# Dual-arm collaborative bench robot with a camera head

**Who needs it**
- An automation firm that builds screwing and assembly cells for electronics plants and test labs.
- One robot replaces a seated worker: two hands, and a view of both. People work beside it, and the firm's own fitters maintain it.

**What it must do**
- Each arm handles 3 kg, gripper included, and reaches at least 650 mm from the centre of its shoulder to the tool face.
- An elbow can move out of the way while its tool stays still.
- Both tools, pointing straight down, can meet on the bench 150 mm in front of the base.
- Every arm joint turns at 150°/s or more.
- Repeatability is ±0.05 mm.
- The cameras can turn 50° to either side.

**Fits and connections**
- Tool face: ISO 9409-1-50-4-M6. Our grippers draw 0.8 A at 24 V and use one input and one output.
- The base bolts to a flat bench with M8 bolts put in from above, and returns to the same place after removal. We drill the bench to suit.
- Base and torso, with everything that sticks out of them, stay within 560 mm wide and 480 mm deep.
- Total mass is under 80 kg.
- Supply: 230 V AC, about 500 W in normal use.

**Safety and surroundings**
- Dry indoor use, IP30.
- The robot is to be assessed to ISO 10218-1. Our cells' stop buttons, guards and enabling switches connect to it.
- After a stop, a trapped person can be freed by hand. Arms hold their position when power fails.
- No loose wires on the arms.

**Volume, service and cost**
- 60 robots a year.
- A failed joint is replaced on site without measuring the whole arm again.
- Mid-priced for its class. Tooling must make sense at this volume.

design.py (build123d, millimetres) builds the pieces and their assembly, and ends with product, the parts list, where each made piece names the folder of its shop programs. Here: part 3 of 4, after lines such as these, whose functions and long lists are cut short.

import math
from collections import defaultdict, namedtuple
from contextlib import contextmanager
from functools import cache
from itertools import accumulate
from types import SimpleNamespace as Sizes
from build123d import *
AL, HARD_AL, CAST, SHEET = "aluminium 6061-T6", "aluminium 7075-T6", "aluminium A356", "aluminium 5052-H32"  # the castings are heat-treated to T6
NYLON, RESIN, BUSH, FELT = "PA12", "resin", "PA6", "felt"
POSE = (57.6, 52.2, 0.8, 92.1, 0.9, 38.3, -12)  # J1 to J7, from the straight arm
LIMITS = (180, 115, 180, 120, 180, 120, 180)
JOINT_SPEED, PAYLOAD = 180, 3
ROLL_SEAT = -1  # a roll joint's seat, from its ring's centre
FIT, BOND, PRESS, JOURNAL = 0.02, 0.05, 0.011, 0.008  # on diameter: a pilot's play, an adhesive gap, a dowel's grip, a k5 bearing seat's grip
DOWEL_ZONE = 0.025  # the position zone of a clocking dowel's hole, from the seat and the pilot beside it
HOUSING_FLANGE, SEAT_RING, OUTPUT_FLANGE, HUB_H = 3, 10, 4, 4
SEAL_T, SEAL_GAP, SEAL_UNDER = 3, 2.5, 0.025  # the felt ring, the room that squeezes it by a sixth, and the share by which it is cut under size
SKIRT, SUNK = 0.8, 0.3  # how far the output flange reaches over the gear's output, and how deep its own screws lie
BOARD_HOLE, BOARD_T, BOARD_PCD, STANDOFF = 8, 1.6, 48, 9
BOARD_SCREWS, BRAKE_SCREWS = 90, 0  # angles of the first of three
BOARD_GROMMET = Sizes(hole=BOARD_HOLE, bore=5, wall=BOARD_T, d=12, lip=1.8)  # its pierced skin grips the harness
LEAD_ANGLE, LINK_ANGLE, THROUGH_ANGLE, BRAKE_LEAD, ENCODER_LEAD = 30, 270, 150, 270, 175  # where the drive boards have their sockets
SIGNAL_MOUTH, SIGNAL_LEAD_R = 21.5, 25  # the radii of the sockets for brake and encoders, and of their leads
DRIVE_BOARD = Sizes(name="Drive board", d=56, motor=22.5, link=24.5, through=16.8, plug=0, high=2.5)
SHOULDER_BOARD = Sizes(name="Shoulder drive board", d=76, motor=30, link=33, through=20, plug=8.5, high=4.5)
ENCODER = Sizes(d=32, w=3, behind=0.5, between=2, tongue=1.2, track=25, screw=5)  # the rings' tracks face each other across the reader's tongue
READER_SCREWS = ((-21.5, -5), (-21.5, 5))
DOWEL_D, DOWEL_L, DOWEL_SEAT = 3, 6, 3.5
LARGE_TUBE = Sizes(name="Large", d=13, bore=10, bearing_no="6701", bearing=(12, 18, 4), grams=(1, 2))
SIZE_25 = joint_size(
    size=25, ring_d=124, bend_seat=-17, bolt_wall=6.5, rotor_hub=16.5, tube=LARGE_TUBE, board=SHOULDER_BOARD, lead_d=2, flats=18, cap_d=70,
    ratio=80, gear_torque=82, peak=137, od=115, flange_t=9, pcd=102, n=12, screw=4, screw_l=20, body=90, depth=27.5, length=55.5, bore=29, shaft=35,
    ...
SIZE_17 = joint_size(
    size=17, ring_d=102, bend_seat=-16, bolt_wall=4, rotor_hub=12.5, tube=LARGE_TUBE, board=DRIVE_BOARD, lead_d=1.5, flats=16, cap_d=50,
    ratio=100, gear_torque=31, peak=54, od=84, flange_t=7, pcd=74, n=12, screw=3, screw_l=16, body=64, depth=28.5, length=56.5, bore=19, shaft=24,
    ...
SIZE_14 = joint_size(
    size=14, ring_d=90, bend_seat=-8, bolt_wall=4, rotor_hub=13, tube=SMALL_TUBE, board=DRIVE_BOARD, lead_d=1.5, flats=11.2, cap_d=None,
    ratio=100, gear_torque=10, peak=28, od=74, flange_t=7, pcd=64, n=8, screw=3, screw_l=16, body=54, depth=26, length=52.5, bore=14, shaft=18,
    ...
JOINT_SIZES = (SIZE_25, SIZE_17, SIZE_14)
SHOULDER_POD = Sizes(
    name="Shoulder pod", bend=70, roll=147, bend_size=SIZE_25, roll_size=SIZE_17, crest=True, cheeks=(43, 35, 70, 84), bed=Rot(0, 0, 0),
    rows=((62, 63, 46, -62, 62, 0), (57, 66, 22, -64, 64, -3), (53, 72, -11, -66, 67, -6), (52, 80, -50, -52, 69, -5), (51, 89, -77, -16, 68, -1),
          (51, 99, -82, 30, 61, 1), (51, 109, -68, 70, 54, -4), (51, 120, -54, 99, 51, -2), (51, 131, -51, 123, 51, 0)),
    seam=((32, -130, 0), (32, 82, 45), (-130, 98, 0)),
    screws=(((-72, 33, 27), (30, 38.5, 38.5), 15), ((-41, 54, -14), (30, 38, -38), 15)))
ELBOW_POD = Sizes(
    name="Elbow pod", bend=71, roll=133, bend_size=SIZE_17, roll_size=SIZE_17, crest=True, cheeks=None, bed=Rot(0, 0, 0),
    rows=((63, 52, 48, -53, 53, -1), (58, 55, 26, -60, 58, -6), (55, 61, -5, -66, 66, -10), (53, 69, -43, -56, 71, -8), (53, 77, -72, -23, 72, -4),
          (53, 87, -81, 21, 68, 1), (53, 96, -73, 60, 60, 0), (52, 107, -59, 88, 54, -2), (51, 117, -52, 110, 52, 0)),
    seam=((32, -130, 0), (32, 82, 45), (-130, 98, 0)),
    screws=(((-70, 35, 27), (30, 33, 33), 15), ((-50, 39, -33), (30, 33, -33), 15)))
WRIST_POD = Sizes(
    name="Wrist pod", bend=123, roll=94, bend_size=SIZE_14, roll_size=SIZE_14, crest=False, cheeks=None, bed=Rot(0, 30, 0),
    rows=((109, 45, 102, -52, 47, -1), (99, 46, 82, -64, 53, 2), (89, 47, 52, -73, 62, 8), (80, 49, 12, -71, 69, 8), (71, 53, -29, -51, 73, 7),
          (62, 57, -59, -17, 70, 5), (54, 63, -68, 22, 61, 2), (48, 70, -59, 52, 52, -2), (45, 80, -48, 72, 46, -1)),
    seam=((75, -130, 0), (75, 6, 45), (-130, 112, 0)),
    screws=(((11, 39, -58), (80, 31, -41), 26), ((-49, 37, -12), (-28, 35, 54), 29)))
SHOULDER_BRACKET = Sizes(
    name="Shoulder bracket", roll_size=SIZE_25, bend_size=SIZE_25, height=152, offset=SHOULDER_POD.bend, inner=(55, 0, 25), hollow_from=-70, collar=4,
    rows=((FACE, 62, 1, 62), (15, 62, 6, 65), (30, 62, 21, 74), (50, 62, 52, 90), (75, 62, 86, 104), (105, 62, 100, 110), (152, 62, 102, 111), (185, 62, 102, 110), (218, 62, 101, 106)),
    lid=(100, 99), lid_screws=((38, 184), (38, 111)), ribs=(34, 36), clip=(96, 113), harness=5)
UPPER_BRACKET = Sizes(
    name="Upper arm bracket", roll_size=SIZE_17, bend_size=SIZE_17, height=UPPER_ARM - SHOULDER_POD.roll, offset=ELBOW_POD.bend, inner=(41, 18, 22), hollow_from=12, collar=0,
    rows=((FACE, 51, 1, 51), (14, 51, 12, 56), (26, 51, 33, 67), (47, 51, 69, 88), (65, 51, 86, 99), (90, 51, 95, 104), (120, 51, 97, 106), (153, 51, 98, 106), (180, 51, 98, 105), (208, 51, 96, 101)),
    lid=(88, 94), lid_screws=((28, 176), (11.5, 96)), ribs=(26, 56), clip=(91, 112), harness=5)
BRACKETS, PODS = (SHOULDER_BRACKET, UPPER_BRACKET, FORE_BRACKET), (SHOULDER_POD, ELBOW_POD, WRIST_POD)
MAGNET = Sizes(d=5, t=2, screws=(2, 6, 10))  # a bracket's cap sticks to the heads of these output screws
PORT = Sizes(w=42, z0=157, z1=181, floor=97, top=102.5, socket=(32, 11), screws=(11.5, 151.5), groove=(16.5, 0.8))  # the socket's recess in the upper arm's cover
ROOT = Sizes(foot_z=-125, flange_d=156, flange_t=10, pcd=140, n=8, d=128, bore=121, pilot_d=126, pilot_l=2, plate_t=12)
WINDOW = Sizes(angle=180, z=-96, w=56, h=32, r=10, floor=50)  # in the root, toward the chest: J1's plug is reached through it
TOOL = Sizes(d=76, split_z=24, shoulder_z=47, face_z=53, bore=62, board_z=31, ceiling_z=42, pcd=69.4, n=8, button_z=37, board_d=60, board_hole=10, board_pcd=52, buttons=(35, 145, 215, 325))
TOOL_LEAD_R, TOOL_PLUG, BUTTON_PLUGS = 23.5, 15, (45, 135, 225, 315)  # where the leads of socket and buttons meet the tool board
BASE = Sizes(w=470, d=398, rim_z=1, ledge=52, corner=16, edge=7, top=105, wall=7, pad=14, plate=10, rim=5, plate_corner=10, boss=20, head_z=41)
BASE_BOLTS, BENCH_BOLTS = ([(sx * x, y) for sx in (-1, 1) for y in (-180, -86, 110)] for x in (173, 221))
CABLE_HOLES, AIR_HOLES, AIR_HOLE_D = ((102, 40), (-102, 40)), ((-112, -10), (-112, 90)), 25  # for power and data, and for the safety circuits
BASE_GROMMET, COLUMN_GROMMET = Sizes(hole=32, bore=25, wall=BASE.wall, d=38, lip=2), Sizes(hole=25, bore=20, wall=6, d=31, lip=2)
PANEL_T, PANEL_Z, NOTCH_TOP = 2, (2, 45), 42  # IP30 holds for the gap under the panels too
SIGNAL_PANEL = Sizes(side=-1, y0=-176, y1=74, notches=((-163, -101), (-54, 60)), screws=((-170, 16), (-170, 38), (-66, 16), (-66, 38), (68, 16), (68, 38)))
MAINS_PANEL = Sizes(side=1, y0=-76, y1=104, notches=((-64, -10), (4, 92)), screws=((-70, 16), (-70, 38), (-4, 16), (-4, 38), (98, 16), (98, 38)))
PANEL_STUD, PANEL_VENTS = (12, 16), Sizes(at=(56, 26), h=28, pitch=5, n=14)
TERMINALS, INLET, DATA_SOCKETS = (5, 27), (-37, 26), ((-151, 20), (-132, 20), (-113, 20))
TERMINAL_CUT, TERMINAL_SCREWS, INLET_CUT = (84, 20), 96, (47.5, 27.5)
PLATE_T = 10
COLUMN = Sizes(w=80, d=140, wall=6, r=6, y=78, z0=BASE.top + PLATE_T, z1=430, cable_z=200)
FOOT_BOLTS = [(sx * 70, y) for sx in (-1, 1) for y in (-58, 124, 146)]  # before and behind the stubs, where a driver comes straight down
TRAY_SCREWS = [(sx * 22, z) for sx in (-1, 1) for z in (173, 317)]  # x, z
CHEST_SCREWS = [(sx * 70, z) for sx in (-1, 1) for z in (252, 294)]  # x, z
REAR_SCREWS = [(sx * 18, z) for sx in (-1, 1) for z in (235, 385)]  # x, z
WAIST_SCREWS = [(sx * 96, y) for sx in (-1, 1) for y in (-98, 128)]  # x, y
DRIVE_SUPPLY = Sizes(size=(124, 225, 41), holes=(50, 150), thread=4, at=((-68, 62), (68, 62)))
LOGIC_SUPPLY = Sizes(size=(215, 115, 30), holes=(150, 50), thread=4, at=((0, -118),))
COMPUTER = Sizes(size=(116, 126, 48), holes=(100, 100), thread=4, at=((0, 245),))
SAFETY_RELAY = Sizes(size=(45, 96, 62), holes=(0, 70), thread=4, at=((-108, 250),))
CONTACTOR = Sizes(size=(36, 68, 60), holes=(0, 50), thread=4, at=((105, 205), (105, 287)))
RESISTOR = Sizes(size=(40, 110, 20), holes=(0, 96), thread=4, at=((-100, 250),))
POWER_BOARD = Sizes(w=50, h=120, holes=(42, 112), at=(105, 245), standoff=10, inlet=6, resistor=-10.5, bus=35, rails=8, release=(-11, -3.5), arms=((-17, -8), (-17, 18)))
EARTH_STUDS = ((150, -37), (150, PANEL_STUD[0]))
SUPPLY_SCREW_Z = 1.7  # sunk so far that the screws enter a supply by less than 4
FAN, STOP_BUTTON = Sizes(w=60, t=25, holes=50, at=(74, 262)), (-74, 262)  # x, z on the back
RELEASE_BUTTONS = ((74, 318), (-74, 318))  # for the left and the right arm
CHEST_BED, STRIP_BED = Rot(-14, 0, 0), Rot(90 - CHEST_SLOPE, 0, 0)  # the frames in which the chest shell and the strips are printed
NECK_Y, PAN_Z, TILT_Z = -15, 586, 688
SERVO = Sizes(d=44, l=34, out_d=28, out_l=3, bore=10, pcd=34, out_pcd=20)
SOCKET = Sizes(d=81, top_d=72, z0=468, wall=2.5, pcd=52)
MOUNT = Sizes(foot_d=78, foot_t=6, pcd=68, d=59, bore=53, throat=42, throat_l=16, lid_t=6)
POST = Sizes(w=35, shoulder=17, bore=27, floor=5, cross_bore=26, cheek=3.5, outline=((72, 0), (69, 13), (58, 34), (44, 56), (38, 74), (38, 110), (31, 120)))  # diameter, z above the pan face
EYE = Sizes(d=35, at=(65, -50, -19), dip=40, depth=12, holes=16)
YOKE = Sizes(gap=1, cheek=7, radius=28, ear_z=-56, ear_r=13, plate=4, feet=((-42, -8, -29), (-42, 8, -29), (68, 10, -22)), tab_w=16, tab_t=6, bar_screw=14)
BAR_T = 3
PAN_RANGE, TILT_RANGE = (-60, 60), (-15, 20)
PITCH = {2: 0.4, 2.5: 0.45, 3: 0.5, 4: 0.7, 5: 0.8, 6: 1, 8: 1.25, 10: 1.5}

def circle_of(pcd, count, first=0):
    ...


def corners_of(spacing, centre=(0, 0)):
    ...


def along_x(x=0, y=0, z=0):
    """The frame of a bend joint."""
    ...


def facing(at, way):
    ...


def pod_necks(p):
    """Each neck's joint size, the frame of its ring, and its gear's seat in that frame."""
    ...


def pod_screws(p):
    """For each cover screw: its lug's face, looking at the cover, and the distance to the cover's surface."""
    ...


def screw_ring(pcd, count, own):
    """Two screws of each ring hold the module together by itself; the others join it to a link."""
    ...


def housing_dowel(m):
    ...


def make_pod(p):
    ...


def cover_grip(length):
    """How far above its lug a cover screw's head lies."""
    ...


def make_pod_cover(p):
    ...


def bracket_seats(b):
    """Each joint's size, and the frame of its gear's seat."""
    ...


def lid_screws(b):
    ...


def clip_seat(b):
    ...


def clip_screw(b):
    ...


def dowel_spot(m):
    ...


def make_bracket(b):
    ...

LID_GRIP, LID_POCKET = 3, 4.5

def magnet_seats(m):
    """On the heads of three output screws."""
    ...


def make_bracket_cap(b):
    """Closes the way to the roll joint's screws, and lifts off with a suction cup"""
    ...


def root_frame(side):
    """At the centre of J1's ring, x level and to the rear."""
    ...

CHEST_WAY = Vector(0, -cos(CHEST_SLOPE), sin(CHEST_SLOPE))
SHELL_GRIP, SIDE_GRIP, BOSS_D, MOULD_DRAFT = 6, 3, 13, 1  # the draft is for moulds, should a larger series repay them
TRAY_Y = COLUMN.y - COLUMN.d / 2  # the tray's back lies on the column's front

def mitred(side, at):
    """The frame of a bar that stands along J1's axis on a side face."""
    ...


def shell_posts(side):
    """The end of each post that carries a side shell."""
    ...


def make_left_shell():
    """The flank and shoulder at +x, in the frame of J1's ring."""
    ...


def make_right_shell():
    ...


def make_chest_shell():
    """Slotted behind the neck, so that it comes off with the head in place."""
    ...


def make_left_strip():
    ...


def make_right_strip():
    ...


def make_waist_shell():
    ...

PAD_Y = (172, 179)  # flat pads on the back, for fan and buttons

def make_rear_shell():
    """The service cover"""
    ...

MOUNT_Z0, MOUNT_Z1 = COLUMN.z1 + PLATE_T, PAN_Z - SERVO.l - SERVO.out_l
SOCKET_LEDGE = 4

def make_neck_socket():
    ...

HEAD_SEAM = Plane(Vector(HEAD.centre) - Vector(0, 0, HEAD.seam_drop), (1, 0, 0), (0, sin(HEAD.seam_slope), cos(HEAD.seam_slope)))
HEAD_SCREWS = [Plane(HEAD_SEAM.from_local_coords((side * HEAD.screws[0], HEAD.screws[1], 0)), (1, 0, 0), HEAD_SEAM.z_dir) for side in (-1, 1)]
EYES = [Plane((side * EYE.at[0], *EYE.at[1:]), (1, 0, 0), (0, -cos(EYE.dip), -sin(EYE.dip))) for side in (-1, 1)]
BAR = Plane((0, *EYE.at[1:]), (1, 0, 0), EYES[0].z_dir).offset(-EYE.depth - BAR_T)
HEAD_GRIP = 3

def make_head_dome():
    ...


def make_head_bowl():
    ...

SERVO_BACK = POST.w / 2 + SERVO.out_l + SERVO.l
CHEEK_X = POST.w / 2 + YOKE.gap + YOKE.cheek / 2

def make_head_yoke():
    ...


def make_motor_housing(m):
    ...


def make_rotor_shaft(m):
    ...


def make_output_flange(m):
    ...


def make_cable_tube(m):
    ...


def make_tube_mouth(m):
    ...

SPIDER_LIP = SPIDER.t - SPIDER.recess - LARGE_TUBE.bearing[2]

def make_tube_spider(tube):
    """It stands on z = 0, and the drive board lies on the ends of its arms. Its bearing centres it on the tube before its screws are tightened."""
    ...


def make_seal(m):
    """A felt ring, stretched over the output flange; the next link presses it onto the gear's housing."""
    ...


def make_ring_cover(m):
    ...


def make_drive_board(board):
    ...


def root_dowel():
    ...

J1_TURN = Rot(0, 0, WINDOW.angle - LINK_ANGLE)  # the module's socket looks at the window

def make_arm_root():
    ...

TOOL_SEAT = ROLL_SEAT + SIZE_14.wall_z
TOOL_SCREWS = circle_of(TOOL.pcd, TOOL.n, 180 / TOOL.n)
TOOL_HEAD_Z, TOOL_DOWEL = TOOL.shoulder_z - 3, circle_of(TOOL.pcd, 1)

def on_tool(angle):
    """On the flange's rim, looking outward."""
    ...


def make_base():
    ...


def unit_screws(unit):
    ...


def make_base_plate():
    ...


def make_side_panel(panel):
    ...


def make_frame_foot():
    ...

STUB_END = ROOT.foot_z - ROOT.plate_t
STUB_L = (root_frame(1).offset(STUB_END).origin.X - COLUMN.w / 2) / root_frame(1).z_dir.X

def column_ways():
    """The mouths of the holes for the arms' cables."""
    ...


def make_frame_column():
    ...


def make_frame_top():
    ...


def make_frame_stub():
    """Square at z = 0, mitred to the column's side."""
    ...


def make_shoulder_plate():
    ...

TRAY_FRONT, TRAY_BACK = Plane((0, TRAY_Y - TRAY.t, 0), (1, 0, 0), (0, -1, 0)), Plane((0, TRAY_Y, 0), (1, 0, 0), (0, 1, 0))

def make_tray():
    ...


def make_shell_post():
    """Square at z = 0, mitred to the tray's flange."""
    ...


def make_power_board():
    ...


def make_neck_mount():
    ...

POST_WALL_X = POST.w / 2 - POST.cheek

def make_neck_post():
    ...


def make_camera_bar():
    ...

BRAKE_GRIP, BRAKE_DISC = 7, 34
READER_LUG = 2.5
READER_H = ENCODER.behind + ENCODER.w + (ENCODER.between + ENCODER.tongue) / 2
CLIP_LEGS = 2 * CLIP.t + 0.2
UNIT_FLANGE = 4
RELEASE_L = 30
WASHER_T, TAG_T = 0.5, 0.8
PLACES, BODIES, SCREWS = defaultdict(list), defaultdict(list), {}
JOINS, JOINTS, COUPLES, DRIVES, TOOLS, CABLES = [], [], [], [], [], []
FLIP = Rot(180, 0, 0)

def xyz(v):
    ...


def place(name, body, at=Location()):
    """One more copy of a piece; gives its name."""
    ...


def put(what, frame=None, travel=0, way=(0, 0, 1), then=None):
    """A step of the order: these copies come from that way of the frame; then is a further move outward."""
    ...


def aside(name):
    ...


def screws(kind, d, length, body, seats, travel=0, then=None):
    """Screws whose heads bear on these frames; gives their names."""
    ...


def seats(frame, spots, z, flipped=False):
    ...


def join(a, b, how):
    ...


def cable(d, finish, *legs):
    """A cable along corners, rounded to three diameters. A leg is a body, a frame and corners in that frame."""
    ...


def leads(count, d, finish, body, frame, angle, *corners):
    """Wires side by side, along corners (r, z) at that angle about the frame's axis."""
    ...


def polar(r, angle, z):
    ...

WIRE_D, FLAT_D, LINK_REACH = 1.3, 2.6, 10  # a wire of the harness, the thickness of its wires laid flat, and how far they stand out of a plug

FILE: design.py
def set_screw(body, case, r, z):
    """It holds an encoder ring that stands on z, and its tip bears at r."""
    screws("set", 2, ENCODER.screw, body, [case * along_x(r + ENCODER.screw, 0, z + ENCODER.w / 2).location], ENCODER.d / 2)


def joint_module(name, m, case, out, holder, mover, link, axis, pose, limit):
    """Gear, motor, brake, encoders and board of one axis, built and run in aside, and then screwed into link. case and out are the gear's seat as the holder and the mover see it."""
    n, tube_size, rotor, back = m.size, m.tube.name, f"{name} rotor", (0, 0, -1)
    board_screws = circle_of(BOARD_PCD, 3, BOARD_SCREWS)
    with aside(f"{name} module") as module:
        _, output, generator = put([place(f"Gear housing {n}", holder, case), place(f"Gear output {n}", mover, out), place(f"Wave generator {n}", rotor, case)])
        with aside(f"{name} rotor") as group:
            shaft = put(place(f"Rotor shaft {n}", rotor, case))
            magnets = put(place(f"Rotor {n}", rotor, case), case, 25)
        put(group, case, 30, back)
        screws("cap", 3, m.input_screw_l, rotor, seats(case, circle_of(m.input_pcd, 6), m.collar_z, True))
        seat = case * Pos(0, 0, m.race_z)
        inner, _ = put([place(f"Inner race {n}", rotor, seat), place(f"Outer race {n}", holder, seat)], case, 35, back)
        with aside(f"{name} stator") as group:
            housing = put(place(f"Motor housing {n}", holder, case))
            stator, _ = put([place(f"Stator {n}", holder, case), place(f"Windings {n}", holder, case)], case, 60)
        put(group, case, 95, back)
        screws("cap", m.screw, m.flange_t + HOUSING_FLANGE, holder, seats(case, screw_ring(m.pcd, m.n, True), m.flange_t))
        put(place(f"Wave washer {n}", holder, case * Pos(0, 0, m.brake_z)), case, 25, back)
        put([place(f"Brake {n}", holder, case), place(f"Brake disc {n}", rotor, case)], case, 30, back)
        screws("cap", 3, 12, holder, seats(case, circle_of(m.brake_pcd, 3, BRAKE_SCREWS), m.brake_z - BRAKE_GRIP, True))
        put(place(f"Motor encoder {n}", rotor, case * Pos(0, 0, m.sleeve_z)), case, 10, back)
        set_screw(rotor, case, m.flats / 2, m.sleeve_z)
        with aside(f"{name} output") as group:
            flange = put(place(f"Output flange {n}", mover, out))
            mouth = put(place(f"{tube_size} tube mouth", mover, out * Pos(0, 0, m.mouth_z)), out, 10)
            tube = put(place(f"Cable tube {n}", mover, out), out, 12, back)
            dowel = put(place("Dowel 3x6", mover, seats(out, dowel_spot(m), m.out_z + 0.1)[0]), out, 10)
        put(group, out, 130)
        screws("sunk", m.screw, 8, mover, seats(out, screw_ring(m.out_pcd, m.out_n, True), m.flange_z - SUNK))
        put(place(f"Seal {n}", mover, out * Pos(0, 0, m.out_z - 1 - (SEAL_T - SEAL_GAP) / 2)), out, 15)
        put(place("Encoder reader", holder, case * Pos(0, 0, m.back_z)), case, 15, back)
        screws("cap", 2, 6, holder, seats(case, READER_SCREWS, m.back_z - READER_LUG, True))
        put(place(f"{tube_size} output encoder", mover, case * Pos(0, 0, m.slow_ring_z)), case, 12, back)
        set_screw(mover, case, (m.tube_seat - FIT) / 2, m.slow_ring_z)
        put([place(f"Standoff M3x{STANDOFF}", holder, seat) for seat in seats(case, board_screws, m.back_z, True)], case, 20, back)
        with aside(f"{name} spider") as group:
            seat = case * Pos(0, 0, m.spider_z) * FLIP
            spider = put(place(f"{tube_size} tube spider", holder, seat))
            seat *= Pos(0, 0, SPIDER_LIP)
            _, race = put([place(f"{tube_size} tube inner race", mover, seat), place(f"{tube_size} tube outer race", holder, seat)], case, 10, back)
        put(group, case, 10, back)
        with aside(f"{name} board") as group:
            put(place(m.board.name, holder, case * Pos(0, 0, m.board_z - BOARD_T)))
            put(place("Board grommet", holder, case * Pos(0, 0, m.board_z)), case, 10, back)
        put(group, case, 20, back)
        screws("cap", 3, 12, holder, seats(case, board_screws, m.board_z - BOARD_T, True))
    for a, b in ((magnets, shaft), (stator, housing), (tube, flange), (mouth, flange), (race, spider)):
        join(a, b, "glue")
    clock = put(place("Dowel 3x6", holder, seats(case, housing_dowel(m), -HOUSING_FLANGE - DOWEL_SEAT)[0]), case, 30)
    for a, b in ((inner, shaft), (dowel, flange), (clock, link)):
        join(a, b, "press")
    put(module, case, 125)
    screws("cap", m.screw, m.screw_l, holder, seats(case, screw_ring(m.pcd, m.n, False), m.flange_t))

    number = int(name[-1])
    parent, child = (holder, mover) if number % 2 else (mover, holder)
    JOINTS.append({"name": name, "type": "hinge", "on": parent, "moves": child, "at": xyz(case.position), "axis": xyz(axis), "range": [round(-limit - pose, 1), round(limit - pose, 1)]})
    JOINTS.append({"name": rotor, "type": "hinge", "on": holder, "moves": rotor, "at": xyz(case.position), "axis": xyz(axis)})
    COUPLES.append({"follows": rotor, "drive": name, "ratio": -m.ratio if number % 2 else m.ratio, "between": [generator, output], "unit": True})
    DRIVES.append({"joint": name, "by": [stator, magnets], "rated": m.rated, "peak": m.peak, "speed": JOINT_SPEED, "brake": True})

    # All leads stay inside the pilot bore, through which the module goes in.
    z, r, mouth = m.board_z + m.board.high, m.lead_r - 0.5, m.board.motor + m.board.plug
    turn = mouth + 3.2 * m.lead_d
    leads(3, m.lead_d, "red rubber", holder, case, LEAD_ANGLE, (r, m.stack_z - (m.motor_l - m.stack) / 2), (r, m.brake_z - 3), (turn, m.back_z - 1), (turn, z), (mouth, z))
    for count, finish, angle, start in ((2, "black rubber", BRAKE_LEAD, m.back_z), (1, "grey rubber", ENCODER_LEAD, m.back_z - READER_H)):
        leads(count, 1, finish, holder, case, angle, (SIGNAL_LEAD_R, start), (SIGNAL_LEAD_R, m.board_z + 1.6), (SIGNAL_MOUTH, m.board_z + 1.6))
    behind = m.board_z - BOARD_T
    j = Sizes(m=m, case=case, out=out, holder=holder, mover=mover, sleeve_z=behind - BOARD_GROMMET.lip, lead_z=behind - m.board.high)
    mouth, low = m.board.through - m.board.plug, j.sleeve_z - 4.2
    leads(3, WIRE_D, "grey rubber", holder, case, THROUGH_ANGLE, (0, j.sleeve_z), (0, low), (6, low), (mouth - 1.5, j.lead_z), (mouth, j.lead_z))  # out of the sleeve to the inward socket
    return j


def ring_cover(m, body, at, link):
    join(put(place(f"Ring cover {m.size}", body, at), at, 45), link, "glue")


def into_tube(j):
    """Where the harness's sleeve ends, in the board's grommet on the tube's axis."""
    return j.holder, j.case, (0, 0, j.sleeve_z)


def link_socket(j):
    mouth = j.m.board.link + j.m.board.plug
    return j.holder, j.case, polar(mouth, LINK_ANGLE, j.lead_z), polar(mouth + LINK_REACH, LINK_ANGLE, j.lead_z)


def backward(leg):
    return (*leg[:2], *leg[:1:-1])


def output_screws(j):
    """Gives the screw on each spot."""
    spots = screw_ring(j.m.out_pcd, j.m.out_n, False)
    return dict(zip(spots, screws("cap", j.m.screw, j.m.out_screw_l, j.mover, seats(j.out, spots, j.m.wall_z))))


def arm_frames(side):
    q, (first, second, third), frames, axes = POSE, BRACKETS, [], []
    frames.append(root_frame(side).location * Rot(0, 0, -side * q[0]))
    frames.append(frames[-1] * Pos(0, 0, first.height) * Rot(side * q[1], 0, 0))
    frames.append(frames[-1] * Pos(0, 0, SHOULDER_POD.roll) * Rot(0, 0, 180 + side * q[2]))
    frames.append(frames[-1] * Pos(0, 0, second.height) * Rot(-side * q[3], 0, 0))
    frames.append(frames[-1] * Pos(0, 0, ELBOW_POD.roll) * Rot(0, 0, 180 + side * q[4]))
    frames.append(frames[-1] * Pos(third.offset - WRIST_POD.bend, 0, third.height) * Rot(side * q[5], 0, 0))
    frames.append(frames[-1] * Pos(0, 0, WRIST_POD.roll) * Rot(0, 0, side * q[6]))
    for k, (frame, sense) in enumerate(zip(frames, (-1, 1, 1, -1, 1, 1, 1))):
        axes.append((Plane(frame).x_dir if k % 2 else Plane(frame).z_dir) * sense * side)
    return frames, axes


def tool_end(j, frame):
    body = j.mover
    collar = put(place("Tool collar", body, frame), frame, 40)
    output_screws(j)
    join(put(place("Dowel 3x6", body, seats(frame, TOOL_DOWEL, TOOL.split_z - DOWEL_L / 2)[0]), frame, 10), collar, "press")
    put([place("Standoff M3x5", body, seat) for seat in seats(frame, circle_of(TOOL.board_pcd, 3, BOARD_SCREWS), TOOL_SEAT)], frame, 15)
    put(place("Tool board", body, frame * Pos(0, 0, TOOL.board_z)), frame, 15)
    screws("button", 3, 5, body, seats(frame, circle_of(TOOL.board_pcd, 3, BOARD_SCREWS), TOOL.board_z + BOARD_T))
    with aside(f"{body} flange") as group:
        flange = put(place("Tool flange", body, frame))
        for name, angle in [("Tool socket", 0), *(("Tool button", a) for a in TOOL.buttons)]:
            put(place(name, body, frame * on_tool(angle).location), frame * on_tool(angle).location, 15)
    put(group, frame, 25)
    screws("cap", 2.5, 25, body, seats(frame, TOOL_SCREWS, TOOL_HEAD_Z))
    TOOLS.append({"on": flange, "at": xyz((frame * Pos(0, 0, TOOL.face_z)).position), "payload_kg": PAYLOAD})
    cable(3, "grey rubber", into_tube(j), (body, frame, (0, 0, 10), (0, 0, TOOL.button_z - 0.5), (-14, 0, TOOL.button_z - 0.5)))
    # Each lead has a loop, so that it is plugged in with the flange held 40 above its seat.
    z, high = TOOL.button_z, TOOL.ceiling_z - 1.5
    cable(1.6, "black rubber", (body, frame, (29, 0, z), (23, -3, z), (3, -8, high), (3, 6, high), polar(TOOL_LEAD_R, TOOL_PLUG, high), polar(TOOL_LEAD_R, TOOL_PLUG, high - 5)))
    for angle, plug in zip(TOOL.buttons, BUTTON_PLUGS):
        far = angle + 4.8 * (plug - angle)
        cable(1.2, "black rubber", (body, frame, polar(28, angle, z), polar(20, angle, z), polar(12, angle, high), polar(12, far, high), polar(25, far, high), polar(TOOL_LEAD_R, plug, high), polar(TOOL_LEAD_R, plug, high - 5)))


# The harness through each bracket: its corners (x, z) up to the clip, and the x at which it turns into the bend joint's tube.
HARNESS = ((((0, 41), (62, 41), (88, 70)), 94, 96), (((0, 33), (58, 42), (84, 64)), 84, 94), (((0, 33), (40, 38), (64, 44), (92, 66)), 102, 113))

POD_WAYS = (((-24, 53, 36),), ((-18, 48, 36),), ())  # the link between a pod's two boards passes outside the cover's screw tube

def limb(label, k, frames, axes, roll):
    """Bracket k on the roll joint before it, and the pod with all that follows on the bracket's plate."""
    b, p, at, pod_at = BRACKETS[k], PODS[k], frames[2 * k], frames[2 * k + 1]
    lower, body, upper = (f"{label} link {2 * k + n}" for n in (1, 2, 3))
    put(place(b.name, lower, at), at, 40)
    heads = output_screws(roll)
    with aside(f"{lower} cap") as group:
        cap = put(place(f"Bracket cap {b.roll_size.size}", lower, at))
        magnets = put([place("Magnet", lower, at * seat.location) for seat in magnet_seats(roll.m)], at, 8, (0, 0, -1))
    put(group, at, 35)
    for magnet, n in zip(magnets, MAGNET.screws):
        join(magnet, cap, "glue")
        join(magnet, heads[circle_of(roll.m.out_pcd, roll.m.out_n)[n]], "magnet")
    with aside(f"{label} {p.name.lower()}") as group:
        pod, joints = put(place(p.name, body, pod_at)), []
        outs = (at * bracket_seats(b)[1][1].location, frames[2 * k + 2] * Pos(0, 0, ROLL_SEAT))
        for n, (m, neck, seat), out, mover in zip((2 * k + 1, 2 * k + 2), pod_necks(p), outs, (lower, upper)):
            ring_cover(m, body, pod_at * neck.location, pod)
            joints.append(joint_module(f"{label} J{n + 1}", m, pod_at * neck.offset(seat).location, out, body, mover, pod, axes[n], POSE[n], LIMITS[n]))
        if p is WRIST_POD:
            tool_end(joints[1], frames[6])
        else:
            limb(label, k + 1, frames, axes, joints[1])
    put(group, at, 16, (-1, 0, 0), (0, 0, 140))
    output_screws(joints[0])
    put(place(f"Cable clip {b.harness}", lower, at * clip_seat(b).location), at, 25, (1, 0, 0))
    screws("button", 4, 8, lower, [at * clip_screw(b).offset(CLIP_LEGS).location], 25)
    # The harness is threaded and plugged at both of the pod's boards before the cover goes on.
    put(place(f"{p.name} cover", body, pod_at * p.bed), pod_at, 150, (-1, 0, 0))
    for lug, length in pod_screws(p):
        screws("cap", 3, cover_grip(length) + 5, body, [pod_at * lug.offset(cover_grip(length)).location])
    if b is UPPER_BRACKET:
        with aside(f"{label} port") as lid:
            put(place(f"{b.name} cover", lower, at))
            put(place("Port socket", lower, at), at, 15, (-1, 0, 0))
            screws("cap", 2.5, 6, lower, [at * along_x(PORT.top + 1.5, side * PORT.screws[0], PORT.screws[1]).location for side in (-1, 1)])
        cable(2, "black rubber", (lower, at, (PORT.floor, 3.5, b.height), (b.offset + 10, 3.5, b.height)))  # joins the harness's sleeve in the tube's mouth
    else:
        lid = place(f"{b.name} cover", lower, at)
    put(lid, at, 20, (1, 0, 0))
    screws("cap", 3, 8, lower, [at * along_x(b.lid[1] + LID_GRIP, y, z).location for y, z in lid_screws(b)])
    (start, rise, turn), (x, z), d = HARNESS[k], b.clip, b.harness
    corners = [(0, 0), *start, (x, rise), (x, z + 8), (turn, z + 20), (turn, b.height), (b.offset - 20, b.height)]
    cable(d, "grey rubber", into_tube(roll), (lower, at, *((u, 0, v) for u, v in corners)), into_tube(joints[0]))
    cable(FLAT_D, "grey rubber", link_socket(joints[0]), (body, pod_at, *POD_WAYS[k]), backward(link_socket(joints[1])))


def base():
    with aside("power floor") as floor:
        put(place("Base plate", "frame"))
        for name, unit in (("Drive supply", DRIVE_SUPPLY), ("Logic supply", LOGIC_SUPPLY)):
            put([place(name, "frame", Pos(x, y, BASE.plate)) for x, y in unit.at], Plane.XY, 50)
            screws("sunk", 4, 12, "frame", seats(Plane.XY, unit_screws(unit), SUPPLY_SCREW_Z, True))
        for name, z in (("Earth tag", 0), ("Lock washer", TAG_T)):
            put([place(name, "frame", seat) for seat in seats(Plane.XY, EARTH_STUDS, BASE.plate + z)], Plane.XY, 10)
        screws("cap", 4, 10, "frame", seats(Plane.XY, EARTH_STUDS, BASE.plate + TAG_T + WASHER_T))
    put(floor)
    put(place("Base", "frame"), Plane.XY, 70)
    screws("cap", 8, 40, "frame", seats(Plane.XY, BASE_BOLTS, BASE.head_z))
    put([place("Base grommet", "frame", Pos(x, y, BASE.top)) for x, y in CABLE_HOLES], Plane.XY, 20)
    for name, panel in (("Signal panel", SIGNAL_PANEL), ("Mains panel", MAINS_PANEL)):
        x = panel.side * (BASE.w / 2 + PANEL_T)
        face = lambda y, z: Plane((x, y, z), (0, panel.side, 0), (panel.side, 0, 0))
        with aside(name.lower()) as group:
            sheet = put(place(name, "frame", Plane.YZ.offset(min(x, panel.side * BASE.w / 2))))
            if panel is MAINS_PANEL:
                join(put(place("Mains inlet", "frame", face(*INLET)), face(*INLET), 40), sheet, "snap")
                screws("button", 4, 10, "frame", [face(*PANEL_STUD)])
                inside = Plane((BASE.w / 2, *PANEL_STUD), (0, 0, 1), (-1, 0, 0))
                for part, z in (("Lock washer", 0), ("Earth tag", WASHER_T), ("Lock nut M4", WASHER_T + TAG_T)):
                    put(place(part, "frame", inside.offset(z)), inside, 12)
            else:
                at = face(*TERMINALS)
                header = put(place("Terminal header", "frame", at), at, 30, (0, 0, -1))
                screws("button", 3, 8, "frame", seats(at, corners_of((TERMINAL_SCREWS, 0)), 0))
                join(put(place("Terminal plug", "frame", at), at, 30), header, "press")  # held by its sprung contacts
                put([place("Data socket", "frame", face(*spot)) for spot in DATA_SOCKETS], at, 20)
                put([place("Socket nut", "frame", face(*spot).offset(-PANEL_T - 2.5)) for spot in DATA_SOCKETS], at, 15, (0, 0, -1))
        put(group, face(0, 0), 45)
        screws("button", 3, 8, "frame", [face(*spot) for spot in panel.screws])


def torso():
    """Waist, frame, controller and the roots with their first joints; gives these."""
    put(place("Waist shell", "frame"), Plane.XY, 20)
    screws("cap", 4, 12, "frame", seats(Plane.XY, WAIST_SCREWS, BASE.top + SHELL_GRIP))
    with aside("frame") as frame:
        foot = put(place("Frame foot", "frame", Pos(0, 0, BASE.top)))
        column = put(place("Frame column", "frame"), Plane.XY, 20)
        join(column, foot, "weld")
        join(put(place("Frame top", "frame", Pos(0, 0, COLUMN.z1)), Plane.XY, 20), column, "weld")
        for side in (1, -1):
            root = root_frame(side)
            stub = put(place("Frame stub", "frame", mitred(side, root.offset(STUB_END).origin)), root, 20)
            plate = put(place("Shoulder plate", "frame", root), root, 20)
            join(stub, column, "weld")
            join(plate, stub, "weld")
            join(put(place("Dowel 6x16", "frame", seats(root, root_dowel(), ROOT.foot_z - 9)[0]), root, 20), plate, "press")
        for way, onward in zip(column_ways(), ((150, 0, 0), *(tuple(root_frame(side).z_dir * 150) for side in (1, -1)))):
            put(place("Column grommet", "frame", way), Plane.XY, 10, tuple(way.z_dir), onward)
        with aside("controller") as controller:
            tray = put(place("Tray", "frame"))
            for post in shell_posts(1) + shell_posts(-1):
                join(put(place("Shell post", "frame", post), post, 10), tray, "weld")
            for name, unit, face in (("Computer", COMPUTER, TRAY_FRONT), ("Safety relay", SAFETY_RELAY, TRAY_FRONT), ("Contactor", CONTACTOR, TRAY_FRONT), ("Braking resistor", RESISTOR, TRAY_BACK)):
                for x, z in unit.at:
                    at = face.shift_origin((x, face.origin.Y, z))
                    put(place(name, "frame", at), at, 90)
                    screws("cap", 4, 8, "frame", seats(at, corners_of(unit.holes), UNIT_FLANGE))
            at = TRAY_BACK.shift_origin((POWER_BOARD.at[0], TRAY_Y, POWER_BOARD.at[1]))
            put([place(f"Standoff M3x{POWER_BOARD.standoff}", "frame", seat) for seat in seats(at, corners_of(POWER_BOARD.holes), 0)], at, 20)
            put(place("Power board", "frame", at.offset(POWER_BOARD.standoff)), at, 90)
            screws("cap", 3, 6, "frame", seats(at, corners_of(POWER_BOARD.holes), POWER_BOARD.standoff + BOARD_T))
        put(controller, TRAY_FRONT, 100)
        screws("cap", 5, 12, "frame", seats(TRAY_FRONT, TRAY_SCREWS, 0))
    put(frame, Plane.XY, 120)
    screws("cap", 8, 25, "frame", seats(Plane.XY, FOOT_BOLTS, BASE.top + PLATE_T), 400)
    firsts = {}
    for label, side in ARMS:
        root, (frames, axes) = root_frame(side).location, arm_frames(side)
        tube = put(place("Arm root", "frame", root), root, 20)
        screws("cap", 6, 20, "frame", seats(root, circle_of(ROOT.pcd, ROOT.n), ROOT.foot_z + ROOT.flange_t))
        ring_cover(SIZE_25, "frame", root, tube)
        firsts[label] = joint_module(f"{label} J1", SIZE_25, root * J1_TURN * Pos(0, 0, ROLL_SEAT), frames[0] * Pos(0, 0, ROLL_SEAT), "frame", f"{label} link 1", tube, axes[0], POSE[0], LIMITS[0])
        put(place(f"{label.capitalize()} shell", "frame", root), root, 180)
        screws("cap", 4, 12, "frame", [post.offset(SIDE_GRIP) for post in shell_posts(side)], 80)
    return firsts


def chest_and_back():
    """Both come off again with the neck and head in place."""
    with aside("chest") as chest:
        shell = put(place("Chest shell", "frame", CHEST_BED))
        for label, _ in ARMS:
            join(put(place(f"{label.capitalize()} strip", "frame", STRIP_BED), Plane.XY, 320, tuple(CHEST_WAY)), shell, "glue")
    put(chest, Plane.XY, 330, tuple(CHEST_WAY))
    screws("tapping", 4.2, 16, "frame", [facing((x, TRAY_Y, z), (0, 1, 0)) for x, z in CHEST_SCREWS], 200)
    with aside("back") as back:
        put(place("Rear shell", "frame"))
        fan, stop, *releases = (Plane((x, PAD_Y[1], z), (1, 0, 0), (0, 1, 0)) for x, z in (FAN.at, STOP_BUTTON, *RELEASE_BUTTONS))
        spots, behind = corners_of((FAN.holes, FAN.holes)), PAD_Y[0] - PAD_Y[1] - FAN.t
        put(place("Fan", "frame", fan.offset(behind)), fan, 50, (0, 0, -1))
        screws("button", 4, 40, "frame", seats(fan, spots, 0))
        put([place("Lock nut M4", "frame", seat) for seat in seats(fan, spots, behind, True)], fan, 15, (0, 0, -1))
        put(place("Stop button", "frame", stop), stop, 20)
        put(place("Stop nut", "frame", stop), stop, 30, (0, 0, -1))
        put(place("Stop contacts", "frame", stop), stop, 30, (0, 0, -1))
        for release in releases:
            put(place("Release button", "frame", release), release, 45)
            put(place("Release nut", "frame", release.offset(-7)), release, 40, (0, 0, -1))
    put(back, Plane.XY, 80, (0, 1, 0))
    screws("button", 4, 12, "frame", [facing((x, COLUMN.y + COLUMN.d / 2 + SHELL_GRIP, z), (0, 1, 0)) for x, z in REAR_SCREWS])


NECK, HEAD_AT = Pos(0, NECK_Y, 0), Pos(0, NECK_Y, TILT_Z)


def head():
    with aside("neck") as neck:
        put(place("Neck mount", "frame", NECK))
        at = NECK * Pos(0, 0, MOUNT_Z1)
        pan = put([place("Servo case", "frame", at), place("Servo output", "neck", at)], at, 20)
        screws("cap", 3, 12, "frame", seats(at, circle_of(SERVO.pcd, 4, 45), -MOUNT.lid_t, True))
    put(neck, Plane.XY, 100)
    screws("cap", 4, 16, "frame", seats(NECK, circle_of(MOUNT.pcd, 4, 45), MOUNT_Z0 + MOUNT.foot_t))
    put(place("Neck socket", "frame", NECK), Plane.XY, 130)
    screws("cap", 3, 10, "frame", seats(NECK, circle_of(SOCKET.pcd, 3, 90), MOUNT_Z1 + SOCKET_LEDGE))
    put(place("Neck post", "neck", NECK * Pos(0, 0, PAN_Z)), Plane.XY, 20)
    screws("cap", 3, 10, "neck", seats(NECK, circle_of(SERVO.out_pcd, 4, 45), PAN_Z + POST.floor))
    with aside("head") as group:
        put(place("Head yoke", "head", HEAD_AT))
        at = HEAD_AT * along_x(SERVO_BACK).location * FLIP
        tilt = put([place("Servo case", "head", at), place("Servo output", "neck", at)], at, 95)
        screws("cap", 3, 10, "head", seats(at, circle_of(SERVO.pcd, 4, 45), -YOKE.plate, True))
        bar = HEAD_AT * BAR.location
        put(place("Camera bar", "head", bar), bar, 15)
        screws("tapping", 2.9, 9.5, "head", seats(bar, corners_of((2 * CHEEK_X, 0), (0, YOKE.bar_screw)), BAR_T))
        put(place("Head bowl", "head", HEAD_AT), Plane.XY, 70, (0, 0, -1))
        screws("tapping", 2.9, 13, "head", [HEAD_AT * Pos(x, y, z + YOKE.tab_t) for x, y, z in YOKE.feet])
        put([place("Camera", "head", HEAD_AT * eye.location) for eye in EYES], bar, 35)
        screws("cap", 3, 8, "head", seats(bar, corners_of((2 * EYE.at[0], EYE.holes)), 0, True))
    put(group, Plane.XY, 100)
    screws("cap", 3, 8, "neck", seats(HEAD_AT * along_x().location, circle_of(SERVO.out_pcd, 4, 45), POST_WALL_X, True))
    put(place("Head dome", "head", HEAD_AT), HEAD_AT * HEAD_SEAM.location, 70)
    screws("tapping", 2.9, 9.5, "head", [HEAD_AT * at.offset(-HEAD_GRIP).location * FLIP for at in HEAD_SCREWS], 45)
    for name, on, moves, axis, travel, servo in (("pan", "frame", "neck", (0, 0, 1), PAN_RANGE, pan), ("tilt", "neck", "head", (1, 0, 0), TILT_RANGE, tilt)):
        JOINTS.append({"name": name, "type": "hinge", "on": on, "moves": moves, "at": xyz(HEAD_AT.position), "axis": list(axis), "range": list(travel)})
        DRIVES.append({"joint": name, "by": servo, "rated": 2, "peak": 4, "speed": 90, "brake": False})


ARMS = (("left", 1), ("right", -1))


def build():
    base()
    firsts = torso()
    head()
    chest_and_back()
    for label, side in ARMS:
        limb(label, 0, *arm_frames(side), firsts[label])
    wiring(firsts)


def copies(name, piece):
    return [at * piece for at in PLACES[name]]


def wiring(firsts):
    """Mains, supply rails, stop circuit and data in base, torso and head"""
    def run(d, finish, *corners):
        cable(d, f"{finish} rubber", ("frame", Plane.XY, *corners))

    strip_z, drive_y, logic_x = BASE.plate + 16, -42.5, 99.5  # the supplies' terminals
    (x, y), (safe_x, safe_y) = CABLE_HOLES
    run(5, "black", (205, -23, 25), (145, -23, 25), (145, -80, 25), (107.5, -80, 25))  # inlet to logic supply
    run(2.5, "green", (205, -48.5, 26), (180, -48.5, 26), (180, -37, 12), (165, -37, 12))  # inlet to earth stud
    run(2.5, "green", *((u, PANEL_STUD[0], z) for u, z in ((232.5, 31), (232.5, 39), (180, 39), (180, 12), (165, 12))))  # mains panel to the second stud
    run(5, "black", (logic_x, -89.5, strip_z), (logic_x, -89.5, 62), (106, drive_y, 62), (106, drive_y, strip_z))  # mains on to the drive supplies
    run(5, "black", (96.5, drive_y, strip_z), (96.5, drive_y, 66), (-30, drive_y, 66), (-30, drive_y, strip_z))
    run(6, "red", (-96.5, drive_y, strip_z), (-96.5, drive_y, 78), (39.5, drive_y, 78), (39.5, drive_y, strip_z))  # 48 V outputs in parallel
    run(8, "red", (30, drive_y, strip_z), (30, drive_y, 60), (x - 5, y - 5, 66), (x - 5, y - 5, 140), (97, -85, 150), (97, -85, 280), (97, -56, 280))  # 48 V to the upper contactor
    run(8, "red", (97, -35, 268), (97, -35, 224))  # on to the lower one
    inlet, resistor, rails, *releases = (POWER_BOARD.at[0] + u for u in (POWER_BOARD.inlet, POWER_BOARD.resistor, POWER_BOARD.rails, *POWER_BOARD.release))
    run(8, "red", (116, -45, 186), (116, -45, 150), (inlet, 25, 150), (inlet, 25, 188))  # motor rail to power board
    run(4, "red", (118, -45, 306), (118, -45, 336), (rails, 25, 336), (rails, 25, 303))  # logic and brake rails to power board
    run(5, "orange", (logic_x, -146, strip_z), (logic_x, -146, 70), (x + 6, y - 4, 80), (x + 6, y - 4, 128), (70, -25, 134), (-116, -25, 134), (-116, -25, 221))  # 24 V to safety relay
    run(4, "orange", (-85.5, -25, 270), (-58, -25, 270))  # 24 V, stop status and the head's switched 24 V to computer
    run(4, "yellow", (-108, -30, 279), (-108, -30, 326), (108, -30, 326), (108, -30, 306))  # the contactors' coils and mirror contacts
    run(4, "yellow", (117, -15, 268), (117, -15, 224))
    run(3, "yellow", (-112, 18, 208), (-112, 18, 154), (-124, -12, 154), (-124, -12, 221))  # the resistor's thermostat to the relay
    left, right = ((u, PAD_Y[1] - RELEASE_L - 7, v) for u, v in RELEASE_BUTTONS)
    run(3, "red", left, (74, 125, 318), (releases[0], 100, 316), (releases[0], 25, 316), (releases[0], 25, 303))  # release buttons to power board
    run(3, "red", right, (-74, 130, 318), (-74, 100, 290), (-74, 30, 290), (-74, 24, 332), (-60, 0, 332), (60, 0, 332), (releases[1], 25, 332), (releases[1], 25, 303))
    run(4, "yellow", (-79, 132, 262), (-79, 60, 262), (-79, 60, 146), (-100, -15, 146), (-100, -15, 221))  # stop button, two channels
    run(4, "red", (resistor, 23, 188), (resistor, 23, 156), (60, -10, 156), (-60, -10, 156), (-100, 21, 156), (-100, 21, 208))  # chopper to resistor
    z = POWER_BOARD.at[1] - POWER_BOARD.bus
    run(3, "grey", (58, -20, 215), (78, -20, 215), (78, -20, 147), (62, 21.5, 147), (62, 21.5, z), (81, 21.5, z))  # both CAN buses to power board
    for finish, z in (("red", 0), ("black", 1.6)):  # fan to computer
        run(1.5, finish, (74 + z, 150, 232), (74 + z, 150, 212), (66 + z, 60, 152), (66 + z, -30, 152), (66 + z, -30, 205 + z), (58, -30, 205 + z))
    run(6, "yellow", (-221, 25, 27), (-145, 25, 27), (-145, 25, 72), (safe_x, safe_y, 72), (safe_x, safe_y, 140), (-90, -45, 146), (-90, -45, 221))  # terminals to safety relay
    run(6, "grey", (-221, 5, 27), (-140, 5, 27), (-140, 5, 72), (x - 5, y + 6, 72), (x - 5, y + 6, 134), (45, -32, 146), (45, -32, 201))  # terminals to computer
    for k, (socket_y, z) in enumerate(DATA_SOCKETS):
        up = (x + 3.5 + 3.1 * (k % 2), y + 2 + 2.7 * k)
        run(3, "blue", (-225, socket_y, z), (-130, socket_y, z), (-130, socket_y, 56 + 3 * k), (*up, 84), (*up, 142), (20 - 10 * k, -36, 160), (20 - 10 * k, -36, 201))
    for label, side in ARMS:
        j, lane = firsts[label], COLUMN.y - 4 * side
        u, v = POWER_BOARD.arms[side < 0]
        plug, end = (POWER_BOARD.at[0] + u, POWER_BOARD.at[1] - v), ("frame", root_frame(side), (-24, -20, -127))
        cable(5, "grey rubber", ("frame", Plane.XY, (plug[0], 30, plug[1]), (plug[0], lane, plug[1]), (plug[0], lane, COLUMN.cable_z - 6), (8 * side, lane, COLUMN.cable_z)),
              ("frame", root_frame(side), (0, 0, STUB_END - STUB_L - 49), (0, 0, -176), (-14, -14, -136)), end)
        cable(FLAT_D, "grey rubber", end, ("frame", root_frame(side), (-47, -30, -108)), backward(link_socket(j)))
    run(3, "black", (9, NECK_Y, 289), (9, NECK_Y, MOUNT_Z1))  # pan servo
    for angle, side, ends in ((90, -1, ()), (210, 1, ()), (330, 1, ((48, 0, -3.4),))):  # both cameras and the tilt servo
        u, v, _ = polar(2, angle, 0)
        eye = ((side * EYE.at[0], v, u), *(BAR.from_local_coords((side * EYE.at[0], 0, w)) for w in (-20, BAR_T)))
        cable(3, "black rubber", ("frame", NECK, (u, v, 289), (u, v, MOUNT_Z1)), ("neck", NECK, (u, v, PAN_Z + 40), (u, v, TILT_Z + u)), ("head", HEAD_AT, (side * 30, v, u), *(ends or eye)))


# ================================================================ what each piece is
WHITE, BLUE = "white paint", "#1c54d8 paint"


def made(name, material, finish):
    return {name: {"folder": name.lower().replace(" ", "_"), "material": material, "finish": finish}}


def bought(name, unit, material, finish, grams, threads=()):
    return {name: {"bought": unit, "material": material, "finish": finish, "grams": grams, **({"threads": threads} if threads else {})}}


def springy(name, *words):
    return {name: bought(name, *words)[name] | {"flexible": True}}


def threads(spots, start, end, d, male=False, pitch=None):
    return [{"male": male, "d": d, "pitch": pitch or PITCH[d], "from": xyz((x, y, start)), "to": xyz((x, y, end))} for x, y in spots]


def module_pieces(m):
    n, w = m.size, m.wave
    washer = f"wave spring washer {w.od} x {w.bore} x {w.t}, free height {w.free}, {w.newtons} N"
    gear = f"strain wave reducer, hollow high-torque unit {n}, {m.ratio} to 1, {m.gear_torque} N m, bore {m.bore}"
    motor = f"frameless servo motor kit {m.motor_d} x {m.stack}, bore {m.rotor_bore}, {m.torque} N m, 48 V"
    brake = f"spring-applied hollow brake {m.brake_torque} N m, 48 V, bore {m.bearing[0]} with flats, {m.brake_d} x {m.brake_l}"
    tube, bearing = m.tube.name, "miniature ball bearing {} ZZ, {} x {} x {}".format(m.tube.bearing_no, *m.tube.bearing)
    encoder = f"axial magnetic ring {ENCODER.d} x {ENCODER.w}, bore {{}}, absolute {{}} bit"
    radial = lambda bore: [{"male": False, "d": 2, "pitch": PITCH[2], "from": [ENCODER.d / 2, 0, ENCODER.w / 2], "to": [bore / 2, 0, ENCODER.w / 2]}]
    return (made(f"Motor housing {n}", AL, "black anodised aluminium") | made(f"Rotor shaft {n}", HARD_AL, "aluminium") | made(f"Output flange {n}", HARD_AL, "aluminium")
            | made(f"Cable tube {n}", AL, "aluminium") | made(f"Ring cover {n}", AL, BLUE) | made(f"Seal {n}", FELT, "grey felt")
            | made(f"{tube} tube mouth", BUSH, "white plastic") | made(f"{tube} tube spider", AL, "aluminium") | made(m.board.name, "FR4", "green plastic")
            | bought(f"{tube} tube inner race", bearing, "bearing steel", "bright steel", m.tube.grams[0]) | bought(f"{tube} tube outer race", bearing, "bearing steel", "bright steel", m.tube.grams[1])
            | bought(f"Gear housing {n}", gear, "alloy steel", "grey steel", m.gear_grams[0])
            | bought(f"Gear output {n}", gear, "bearing steel", "bright steel", m.gear_grams[1], threads(circle_of(m.out_pcd, m.out_n), m.out_z, m.out_z - 1.5 * m.screw, m.screw))
            | bought(f"Wave generator {n}", gear, "alloy steel", "bright steel", m.gear_grams[2], threads(circle_of(m.input_pcd, 6), m.input_z, m.input_z + 4.5, 3))
            | bought(f"Stator {n}", motor, "laminated silicon steel", "steel", m.motor_grams[0])
            | bought(f"Windings {n}", motor, "copper, potted", "copper", m.motor_grams[1])
            | bought(f"Rotor {n}", motor, "steel ring with neodymium magnets", "nickel", m.motor_grams[2])
            | {f"{ring} race {n}": {"bought": f"BEARING {m.bearing_no}"} for ring in ("Inner", "Outer")}
            | bought(f"Brake {n}", brake, "steel", "zinc steel", m.brake_grams[0], threads(circle_of(BOARD_PCD, 3, BOARD_SCREWS), m.back_z, m.back_z + 7, 3) + threads(READER_SCREWS, m.back_z, m.back_z + 5, 2))
            | bought(f"Brake disc {n}", brake, "steel", "blackened steel", m.brake_grams[1])
            | bought(f"Motor encoder {n}", encoder.format(m.bearing[0], 17), "stainless steel", "steel", 14, radial(m.bearing[0]))
            | bought(f"{tube} output encoder", encoder.format(m.tube_seat, 20), "stainless steel", "steel", 17, radial(m.tube_seat))
            | springy(f"Wave washer {n}", washer, "spring steel", "bright steel", round(6.2e-3 * (w.od ** 2 - w.bore ** 2) * w.t, 2)))


def pieces():
    centre, standards = [(0, 0)], {"cap": "ISO4762 M", "button": "ISO7380 M", "sunk": "ISO10642 M", "set": "ISO4026 M", "tapping": "TAPPING "}
    out = {name: {"bought": f"{standards[kind]}{d}x{length}"} for name, (kind, d, length) in SCREWS.items()}
    for m in JOINT_SIZES:
        out |= module_pieces(m)
    for link in BRACKETS + PODS:
        out |= made(link.name, CAST, WHITE) | made(f"{link.name} cover", RESIN, WHITE)
    for material, finish, names in (
            (NYLON, WHITE, ("Bracket cap 25", "Bracket cap 17", "Chest shell", "Waist shell", "Rear shell", "Neck socket", "Head dome", "Head yoke")),
            (NYLON, WHITE, ("Left shell", "Right shell")), (NYLON, BLUE, ("Left strip", "Right strip")), (NYLON, "#34353a paint", ("Head bowl",)), (CAST, WHITE, ("Base",)),
            (AL, WHITE, ("Arm root", "Tool collar", "Neck post")), (AL, "nickel", ("Tool flange",)), (SHEET, WHITE, ("Signal panel", "Mains panel")), (SHEET, "aluminium", ("Tray", "Camera bar")),
            (AL, "aluminium", ("Base plate", "Frame foot", "Frame column", "Frame top", "Frame stub", "Shell post", "Shoulder plate", "Neck mount")), ("FR4", "green plastic", ("Tool board", "Power board"))):
        for name in names:
            out |= made(name, material, finish)
    for length in (5, STANDOFF, POWER_BOARD.standoff):
        out |= bought(f"Standoff M3x{length}", f"brass board spacer M3 x {length}, stud 6", "brass", "brass", length / 5,
                      threads(centre, 0, -6, 3, True) + threads(centre, length, max(length - 6, 1), 3))
    for d in {b.harness for b in BRACKETS}:
        out |= springy(f"Cable clip {d}", f"nylon P-clip {d} mm, 10 wide, M4, black", "pa6", "black plastic", 0.6)
    for name, g, grams in (("Base grommet", BASE_GROMMET, 5.5), ("Column grommet", COLUMN_GROMMET, 3.3)):
        out |= bought(name, f"rubber grommet for a {g.hole} mm hole, {g.hole} x {g.bore}, {g.wall} mm wall", "rubber", "black rubber", grams)
    servo, stop = "hollow-shaft servo actuator 44 x 37, 24 V 20 W, 2 N m, bore 10", "latching emergency stop mushroom, 22 mm, 2 NC contacts, 24 V 3 A"
    release = "hold-to-run push button M19 with nut, 1 NO, 60 V DC 3 A"
    terminals, socket = "pluggable terminal block, panel mount, 2 x 14 poles, 5.08 mm, 12 A", "M8 data socket with nut, 4 pins, 30 V 3 A"
    port_threads = [{"male": False, "d": 2.5, "pitch": PITCH[2.5], "from": [PORT.top, side * PORT.screws[0], PORT.screws[1]], "to": [PORT.floor, side * PORT.screws[0], PORT.screws[1]]} for side in (-1, 1)]
    return (out | {"Dowel 3x6": {"bought": "ISO2338 3x6"}, "Dowel 6x16": {"bought": "ISO2338 6x16"}, "Lock nut M4": {"bought": "ISO10511 M4"}, "Magnet": {"bought": "MAGNET 5x2"}}
            | bought("Board grommet", "rubber grommet, blind, for an 8 mm hole, 8 x 5, 1.5 mm panel", "rubber", "black rubber", 0.4)
            | bought("Encoder reader", "twin magnetic encoder reader for two 32 mm rings, 5 V 0.5 W", "pbt", "black plastic", 4)
            | bought("Drive supply", "power supply 230 V to 48 V 1000 W, 21 A, for parallel running", "aluminium", "aluminium", 1700, threads(corners_of(DRIVE_SUPPLY.holes), 0, 4, 4))
            | bought("Logic supply", "power supply 230 V to 24 V 200 W, 8.8 A", "aluminium", "aluminium", 660, threads(corners_of(LOGIC_SUPPLY.holes), 0, 4, 4))
            | bought("Computer", "fanless industrial computer with disk, vision module, 2 CAN and digital I/O, 24 V 35 W", "aluminium", "black anodised aluminium", 900)
            | bought("Safety relay", "two-channel safety relay for stop, guard and enabling switch, with reset and delayed contacts, 24 V 3 W", "pa66", "yellow plastic", 250)
            | bought("Contactor", "two-pole DC contactor 60 V 50 A with mirror contacts, coil 24 V 4 W", "pa66", "grey plastic", 330)
            | bought("Braking resistor", "aluminium-clad braking resistor 6 ohm 100 W with thermostat 120 C", "aluminium", "aluminium", 150)
            | bought("Mains inlet", "snap-in IEC C14 mains inlet with fuse, filter and two-pole switch, 250 V 10 A", "pa6", "grey plastic", 28)
            | bought("Earth tag", "ring terminal M4, bare, 1.5 mm2", "copper, tinned", "tin", 1)
            | bought("Lock washer", "serrated lock washer DIN 6798 A M4", "spring steel", "zinc steel", 0.11)
            | bought("Terminal header", terminals, "pa66", "#c8561e plastic", 35, threads(corners_of((TERMINAL_SCREWS, 0)), -PANEL_T, -PANEL_T - 7, 3))
            | bought("Terminal plug", terminals, "pa66", "#2f7d3c plastic", 40)
            | bought("Data socket", socket, "brass, nickel plated", "nickel", 6, threads(centre, 0, -12, 10, True, 0.75))
            | bought("Socket nut", socket, "brass, nickel plated", "nickel", 1, threads(centre, 0, 2.5, 10, False, 0.75))
            | bought("Tool socket", "M8 tool socket, screw-in M8 x 0.5, 4 pins, 30 V 3 A", "brass, nickel plated", "nickel", 4, threads(centre, 0, -9, 8, True, 0.5))
            | bought("Tool button", "sealed push button M7, 24 V 0.1 A, 1 NO", "stainless steel", "chrome", 3, threads(centre, 0, -7, 7, True, 0.75))
            | bought("Port socket", "flat flanged signal socket, 6 pins, 30 V 1 A", "zinc, nickel plated", "nickel", 8, port_threads)
            | bought("Fan", "axial fan 60 x 60 x 25, 24 V 2 W, 38 m3/h", "pbt, glass-filled", "black plastic", 64)
            | bought("Stop button", stop, "pa6", "red plastic", 28, threads(centre, -0.5, -13, 22, True, 1.5))
            | bought("Stop nut", stop, "pa6", "grey plastic", 4, threads(centre, -4, -10, 22, False, 1.5))
            | bought("Stop contacts", stop, "pa6", "grey plastic", 28)
            | bought("Release button", release, "stainless steel", "stainless steel", 25, threads(centre, 0, -16, 19, True, 1))
            | bought("Release nut", release, "brass, nickel plated", "nickel", 4, threads(centre, 0, 3, 19, False, 1))
            | bought("Servo case", servo, "aluminium", "black anodised aluminium", 150, threads(circle_of(SERVO.pcd, 4, 45), 0, 7, 3))
            | bought("Servo output", servo, "steel", "bright steel", 30, threads(circle_of(SERVO.out_pcd, 4, 45), SERVO.l + SERVO.out_l, SERVO.l + SERVO.out_l - 6, 3))
            | bought("Camera", "dome camera module 35 mm, USB, 5 V 1.5 W", "pc", "black plastic", 25, threads(corners_of((0, EYE.holes)), -EYE.depth, 6 - EYE.depth, 3)))


def clocked(seat, pilots, dowels):
    """The seating face (diameter, z) and the first of the pilots (diameter, z, fit) are the datums of the dowels' holes (spot, z)."""
    on = lambda d, z: xyz((0, -d / 2, z))
    return {"general": "ISO 2768-mK", "datums": [on(*seat), on(*pilots[0][:2])],
            "features": [{"at": on(d, z), "size": fit} for d, z, fit in pilots] + [{"at": xyz((*spot, z)), "position": DOWEL_ZONE} for (spot,), z in dowels]}


def tolerances():
    """The turned pieces that a pilot centres and a dowel clocks; the castings have both cut in one set-up."""
    out = {}
    for m in JOINT_SIZES:
        out[f"Output flange {m.size}"] = clocked((m.hub_d + 3, m.flange_z), [(m.flange_d - FIT, m.out_z + 2, "h7")], [(dowel_spot(m), m.out_z + 2)])
        out[f"Motor housing {m.size}"] = clocked((m.od - 2, -HOUSING_FLANGE), [(m.pilot_d - FIT, -HOUSING_FLANGE - SEAT_RING / 2, "h7")], [(housing_dowel(m), -HOUSING_FLANGE / 2)])
    m, z = SIZE_25, ROLL_SEAT - HOUSING_FLANGE
    out["Arm root"] = clocked((m.od - 2, z), [(m.pilot_d, z - SEAT_RING / 2, "H7")], [(circle_of(m.pcd, 1, 180 / m.n + WINDOW.angle - LINK_ANGLE), z - 2)])
    m, z = SIZE_14, ROLL_SEAT + SIZE_14.flange_z
    out["Tool collar"] = clocked((m.hub_d + 3, z), [(m.flange_d, z - 1, "H7"), (TOOL.bore - FIT, TOOL.split_z + 1, "h7")], [(dowel_spot(m), z + 2), (TOOL_DOWEL, TOOL.split_z - 2)])
    out["Tool flange"] = clocked((TOOL.d - 2, TOOL.split_z), [(TOOL.bore, TOOL.split_z + 1, "H7")], [(TOOL_DOWEL, TOOL.split_z + 2)])
    return out


def both(arm, pan=0, tilt=0):
    return {f"{label} J{k + 1}": angle for label, _ in ARMS for k, angle in enumerate(arm)} | {"pan": pan, "tilt": tilt}


APART, PICK, MEET = (0, -23, 6, 10, 8, -11, 0), (-10, 7, 3, -9, -84, -71, -90), (-25, 2, -38, -2, -35, -6, -90)


if __name__ == "__main__":
    build()
    assembly = Compound(children=[
        *copies("Base plate", make_base_plate()),  # Base plate
        *copies("Base", make_base()),  # Base
        *copies("Signal panel", make_side_panel(SIGNAL_PANEL)),  # Signal panel
        *copies("Mains panel", make_side_panel(MAINS_PANEL)),  # Mains panel
        *copies("Waist shell", make_waist_shell()),  # Waist shell
        *copies("Frame foot", make_frame_foot()),  # Frame foot
        *copies("Frame column", make_frame_column()),  # Frame column
        *copies("Frame top", make_frame_top()),  # Frame top
        *copies("Frame stub", make_frame_stub()),  # Frame stub
        *copies("Shoulder plate", make_shoulder_plate()),  # Shoulder plate
        *copies("Tray", make_tray()),  # Tray
        *copies("Shell post", make_shell_post()),  # Shell post
        *copies("Power board", make_power_board()),  # Power board
        *copies("Arm root", make_arm_root()),  # Arm root
        *copies("Ring cover 25", make_ring_cover(SIZE_25)),  # Ring cover 25
        *copies("Rotor shaft 25", make_rotor_shaft(SIZE_25)),  # Rotor shaft 25
        *copies("Motor housing 25", make_motor_housing(SIZE_25)),  # Motor housing 25
        *copies("Output flange 25", make_output_flange(SIZE_25)),  # Output flange 25
        *copies("Large tube mouth", make_tube_mouth(SIZE_17)),  # Large tube mouth
        *copies("Cable tube 25", make_cable_tube(SIZE_25)),  # Cable tube 25
        *copies("Seal 25", make_seal(SIZE_25)),  # Seal 25

        *copies("Drive board", make_drive_board(DRIVE_BOARD)),  # Drive board
        *copies("Shoulder drive board", make_drive_board(SHOULDER_BOARD)),  # Shoulder drive board
        *copies("Large tube spider", make_tube_spider(LARGE_TUBE)),  # Large tube spider
        *copies("Left shell", make_left_shell()),  # Left shell
        *copies("Right shell", make_right_shell()),  # Right shell
        *copies("Neck mount", make_neck_mount()),  # Neck mount
        *copies("Neck socket", make_neck_socket()),  # Neck socket
        *copies("Neck post", make_neck_post()),  # Neck post
        *copies("Head yoke", make_head_yoke()),  # Head yoke
        *copies("Camera bar", make_camera_bar()),  # Camera bar
        *copies("Head bowl", make_head_bowl()),  # Head bowl
        *copies("Head dome", make_head_dome()),  # Head dome
        *copies("Chest shell", make_chest_shell()),  # Chest shell
        *copies("Left strip", make_left_strip()),  # Left strip
        *copies("Right strip", make_right_strip()),  # Right strip
        *copies("Rear shell", make_rear_shell()),  # Rear shell
        *copies("Shoulder bracket", make_bracket(SHOULDER_BRACKET)),  # Shoulder bracket
        *copies("Bracket cap 25", make_bracket_cap(SHOULDER_BRACKET)),  # Bracket cap 25
        *copies("Shoulder pod", make_pod(SHOULDER_POD)),  # Shoulder pod
        *copies("Ring cover 17", make_ring_cover(SIZE_17)),  # Ring cover 17
        *copies("Rotor shaft 17", make_rotor_shaft(SIZE_17)),  # Rotor shaft 17
        *copies("Motor housing 17", make_motor_housing(SIZE_17)),  # Motor housing 17
        *copies("Output flange 17", make_output_flange(SIZE_17)),  # Output flange 17
        *copies("Cable tube 17", make_cable_tube(SIZE_17)),  # Cable tube 17
        *copies("Seal 17", make_seal(SIZE_17)),  # Seal 17
        *copies("Shoulder pod cover", make_pod_cover(SHOULDER_POD)),  # Shoulder pod cover
        *copies("Upper arm bracket", make_bracket(UPPER_BRACKET)),  # Upper arm bracket
        *copies("Bracket cap 17", make_bracket_cap(UPPER_BRACKET)),  # Bracket cap 17
        *copies("Elbow pod", make_pod(ELBOW_POD)),  # Elbow pod
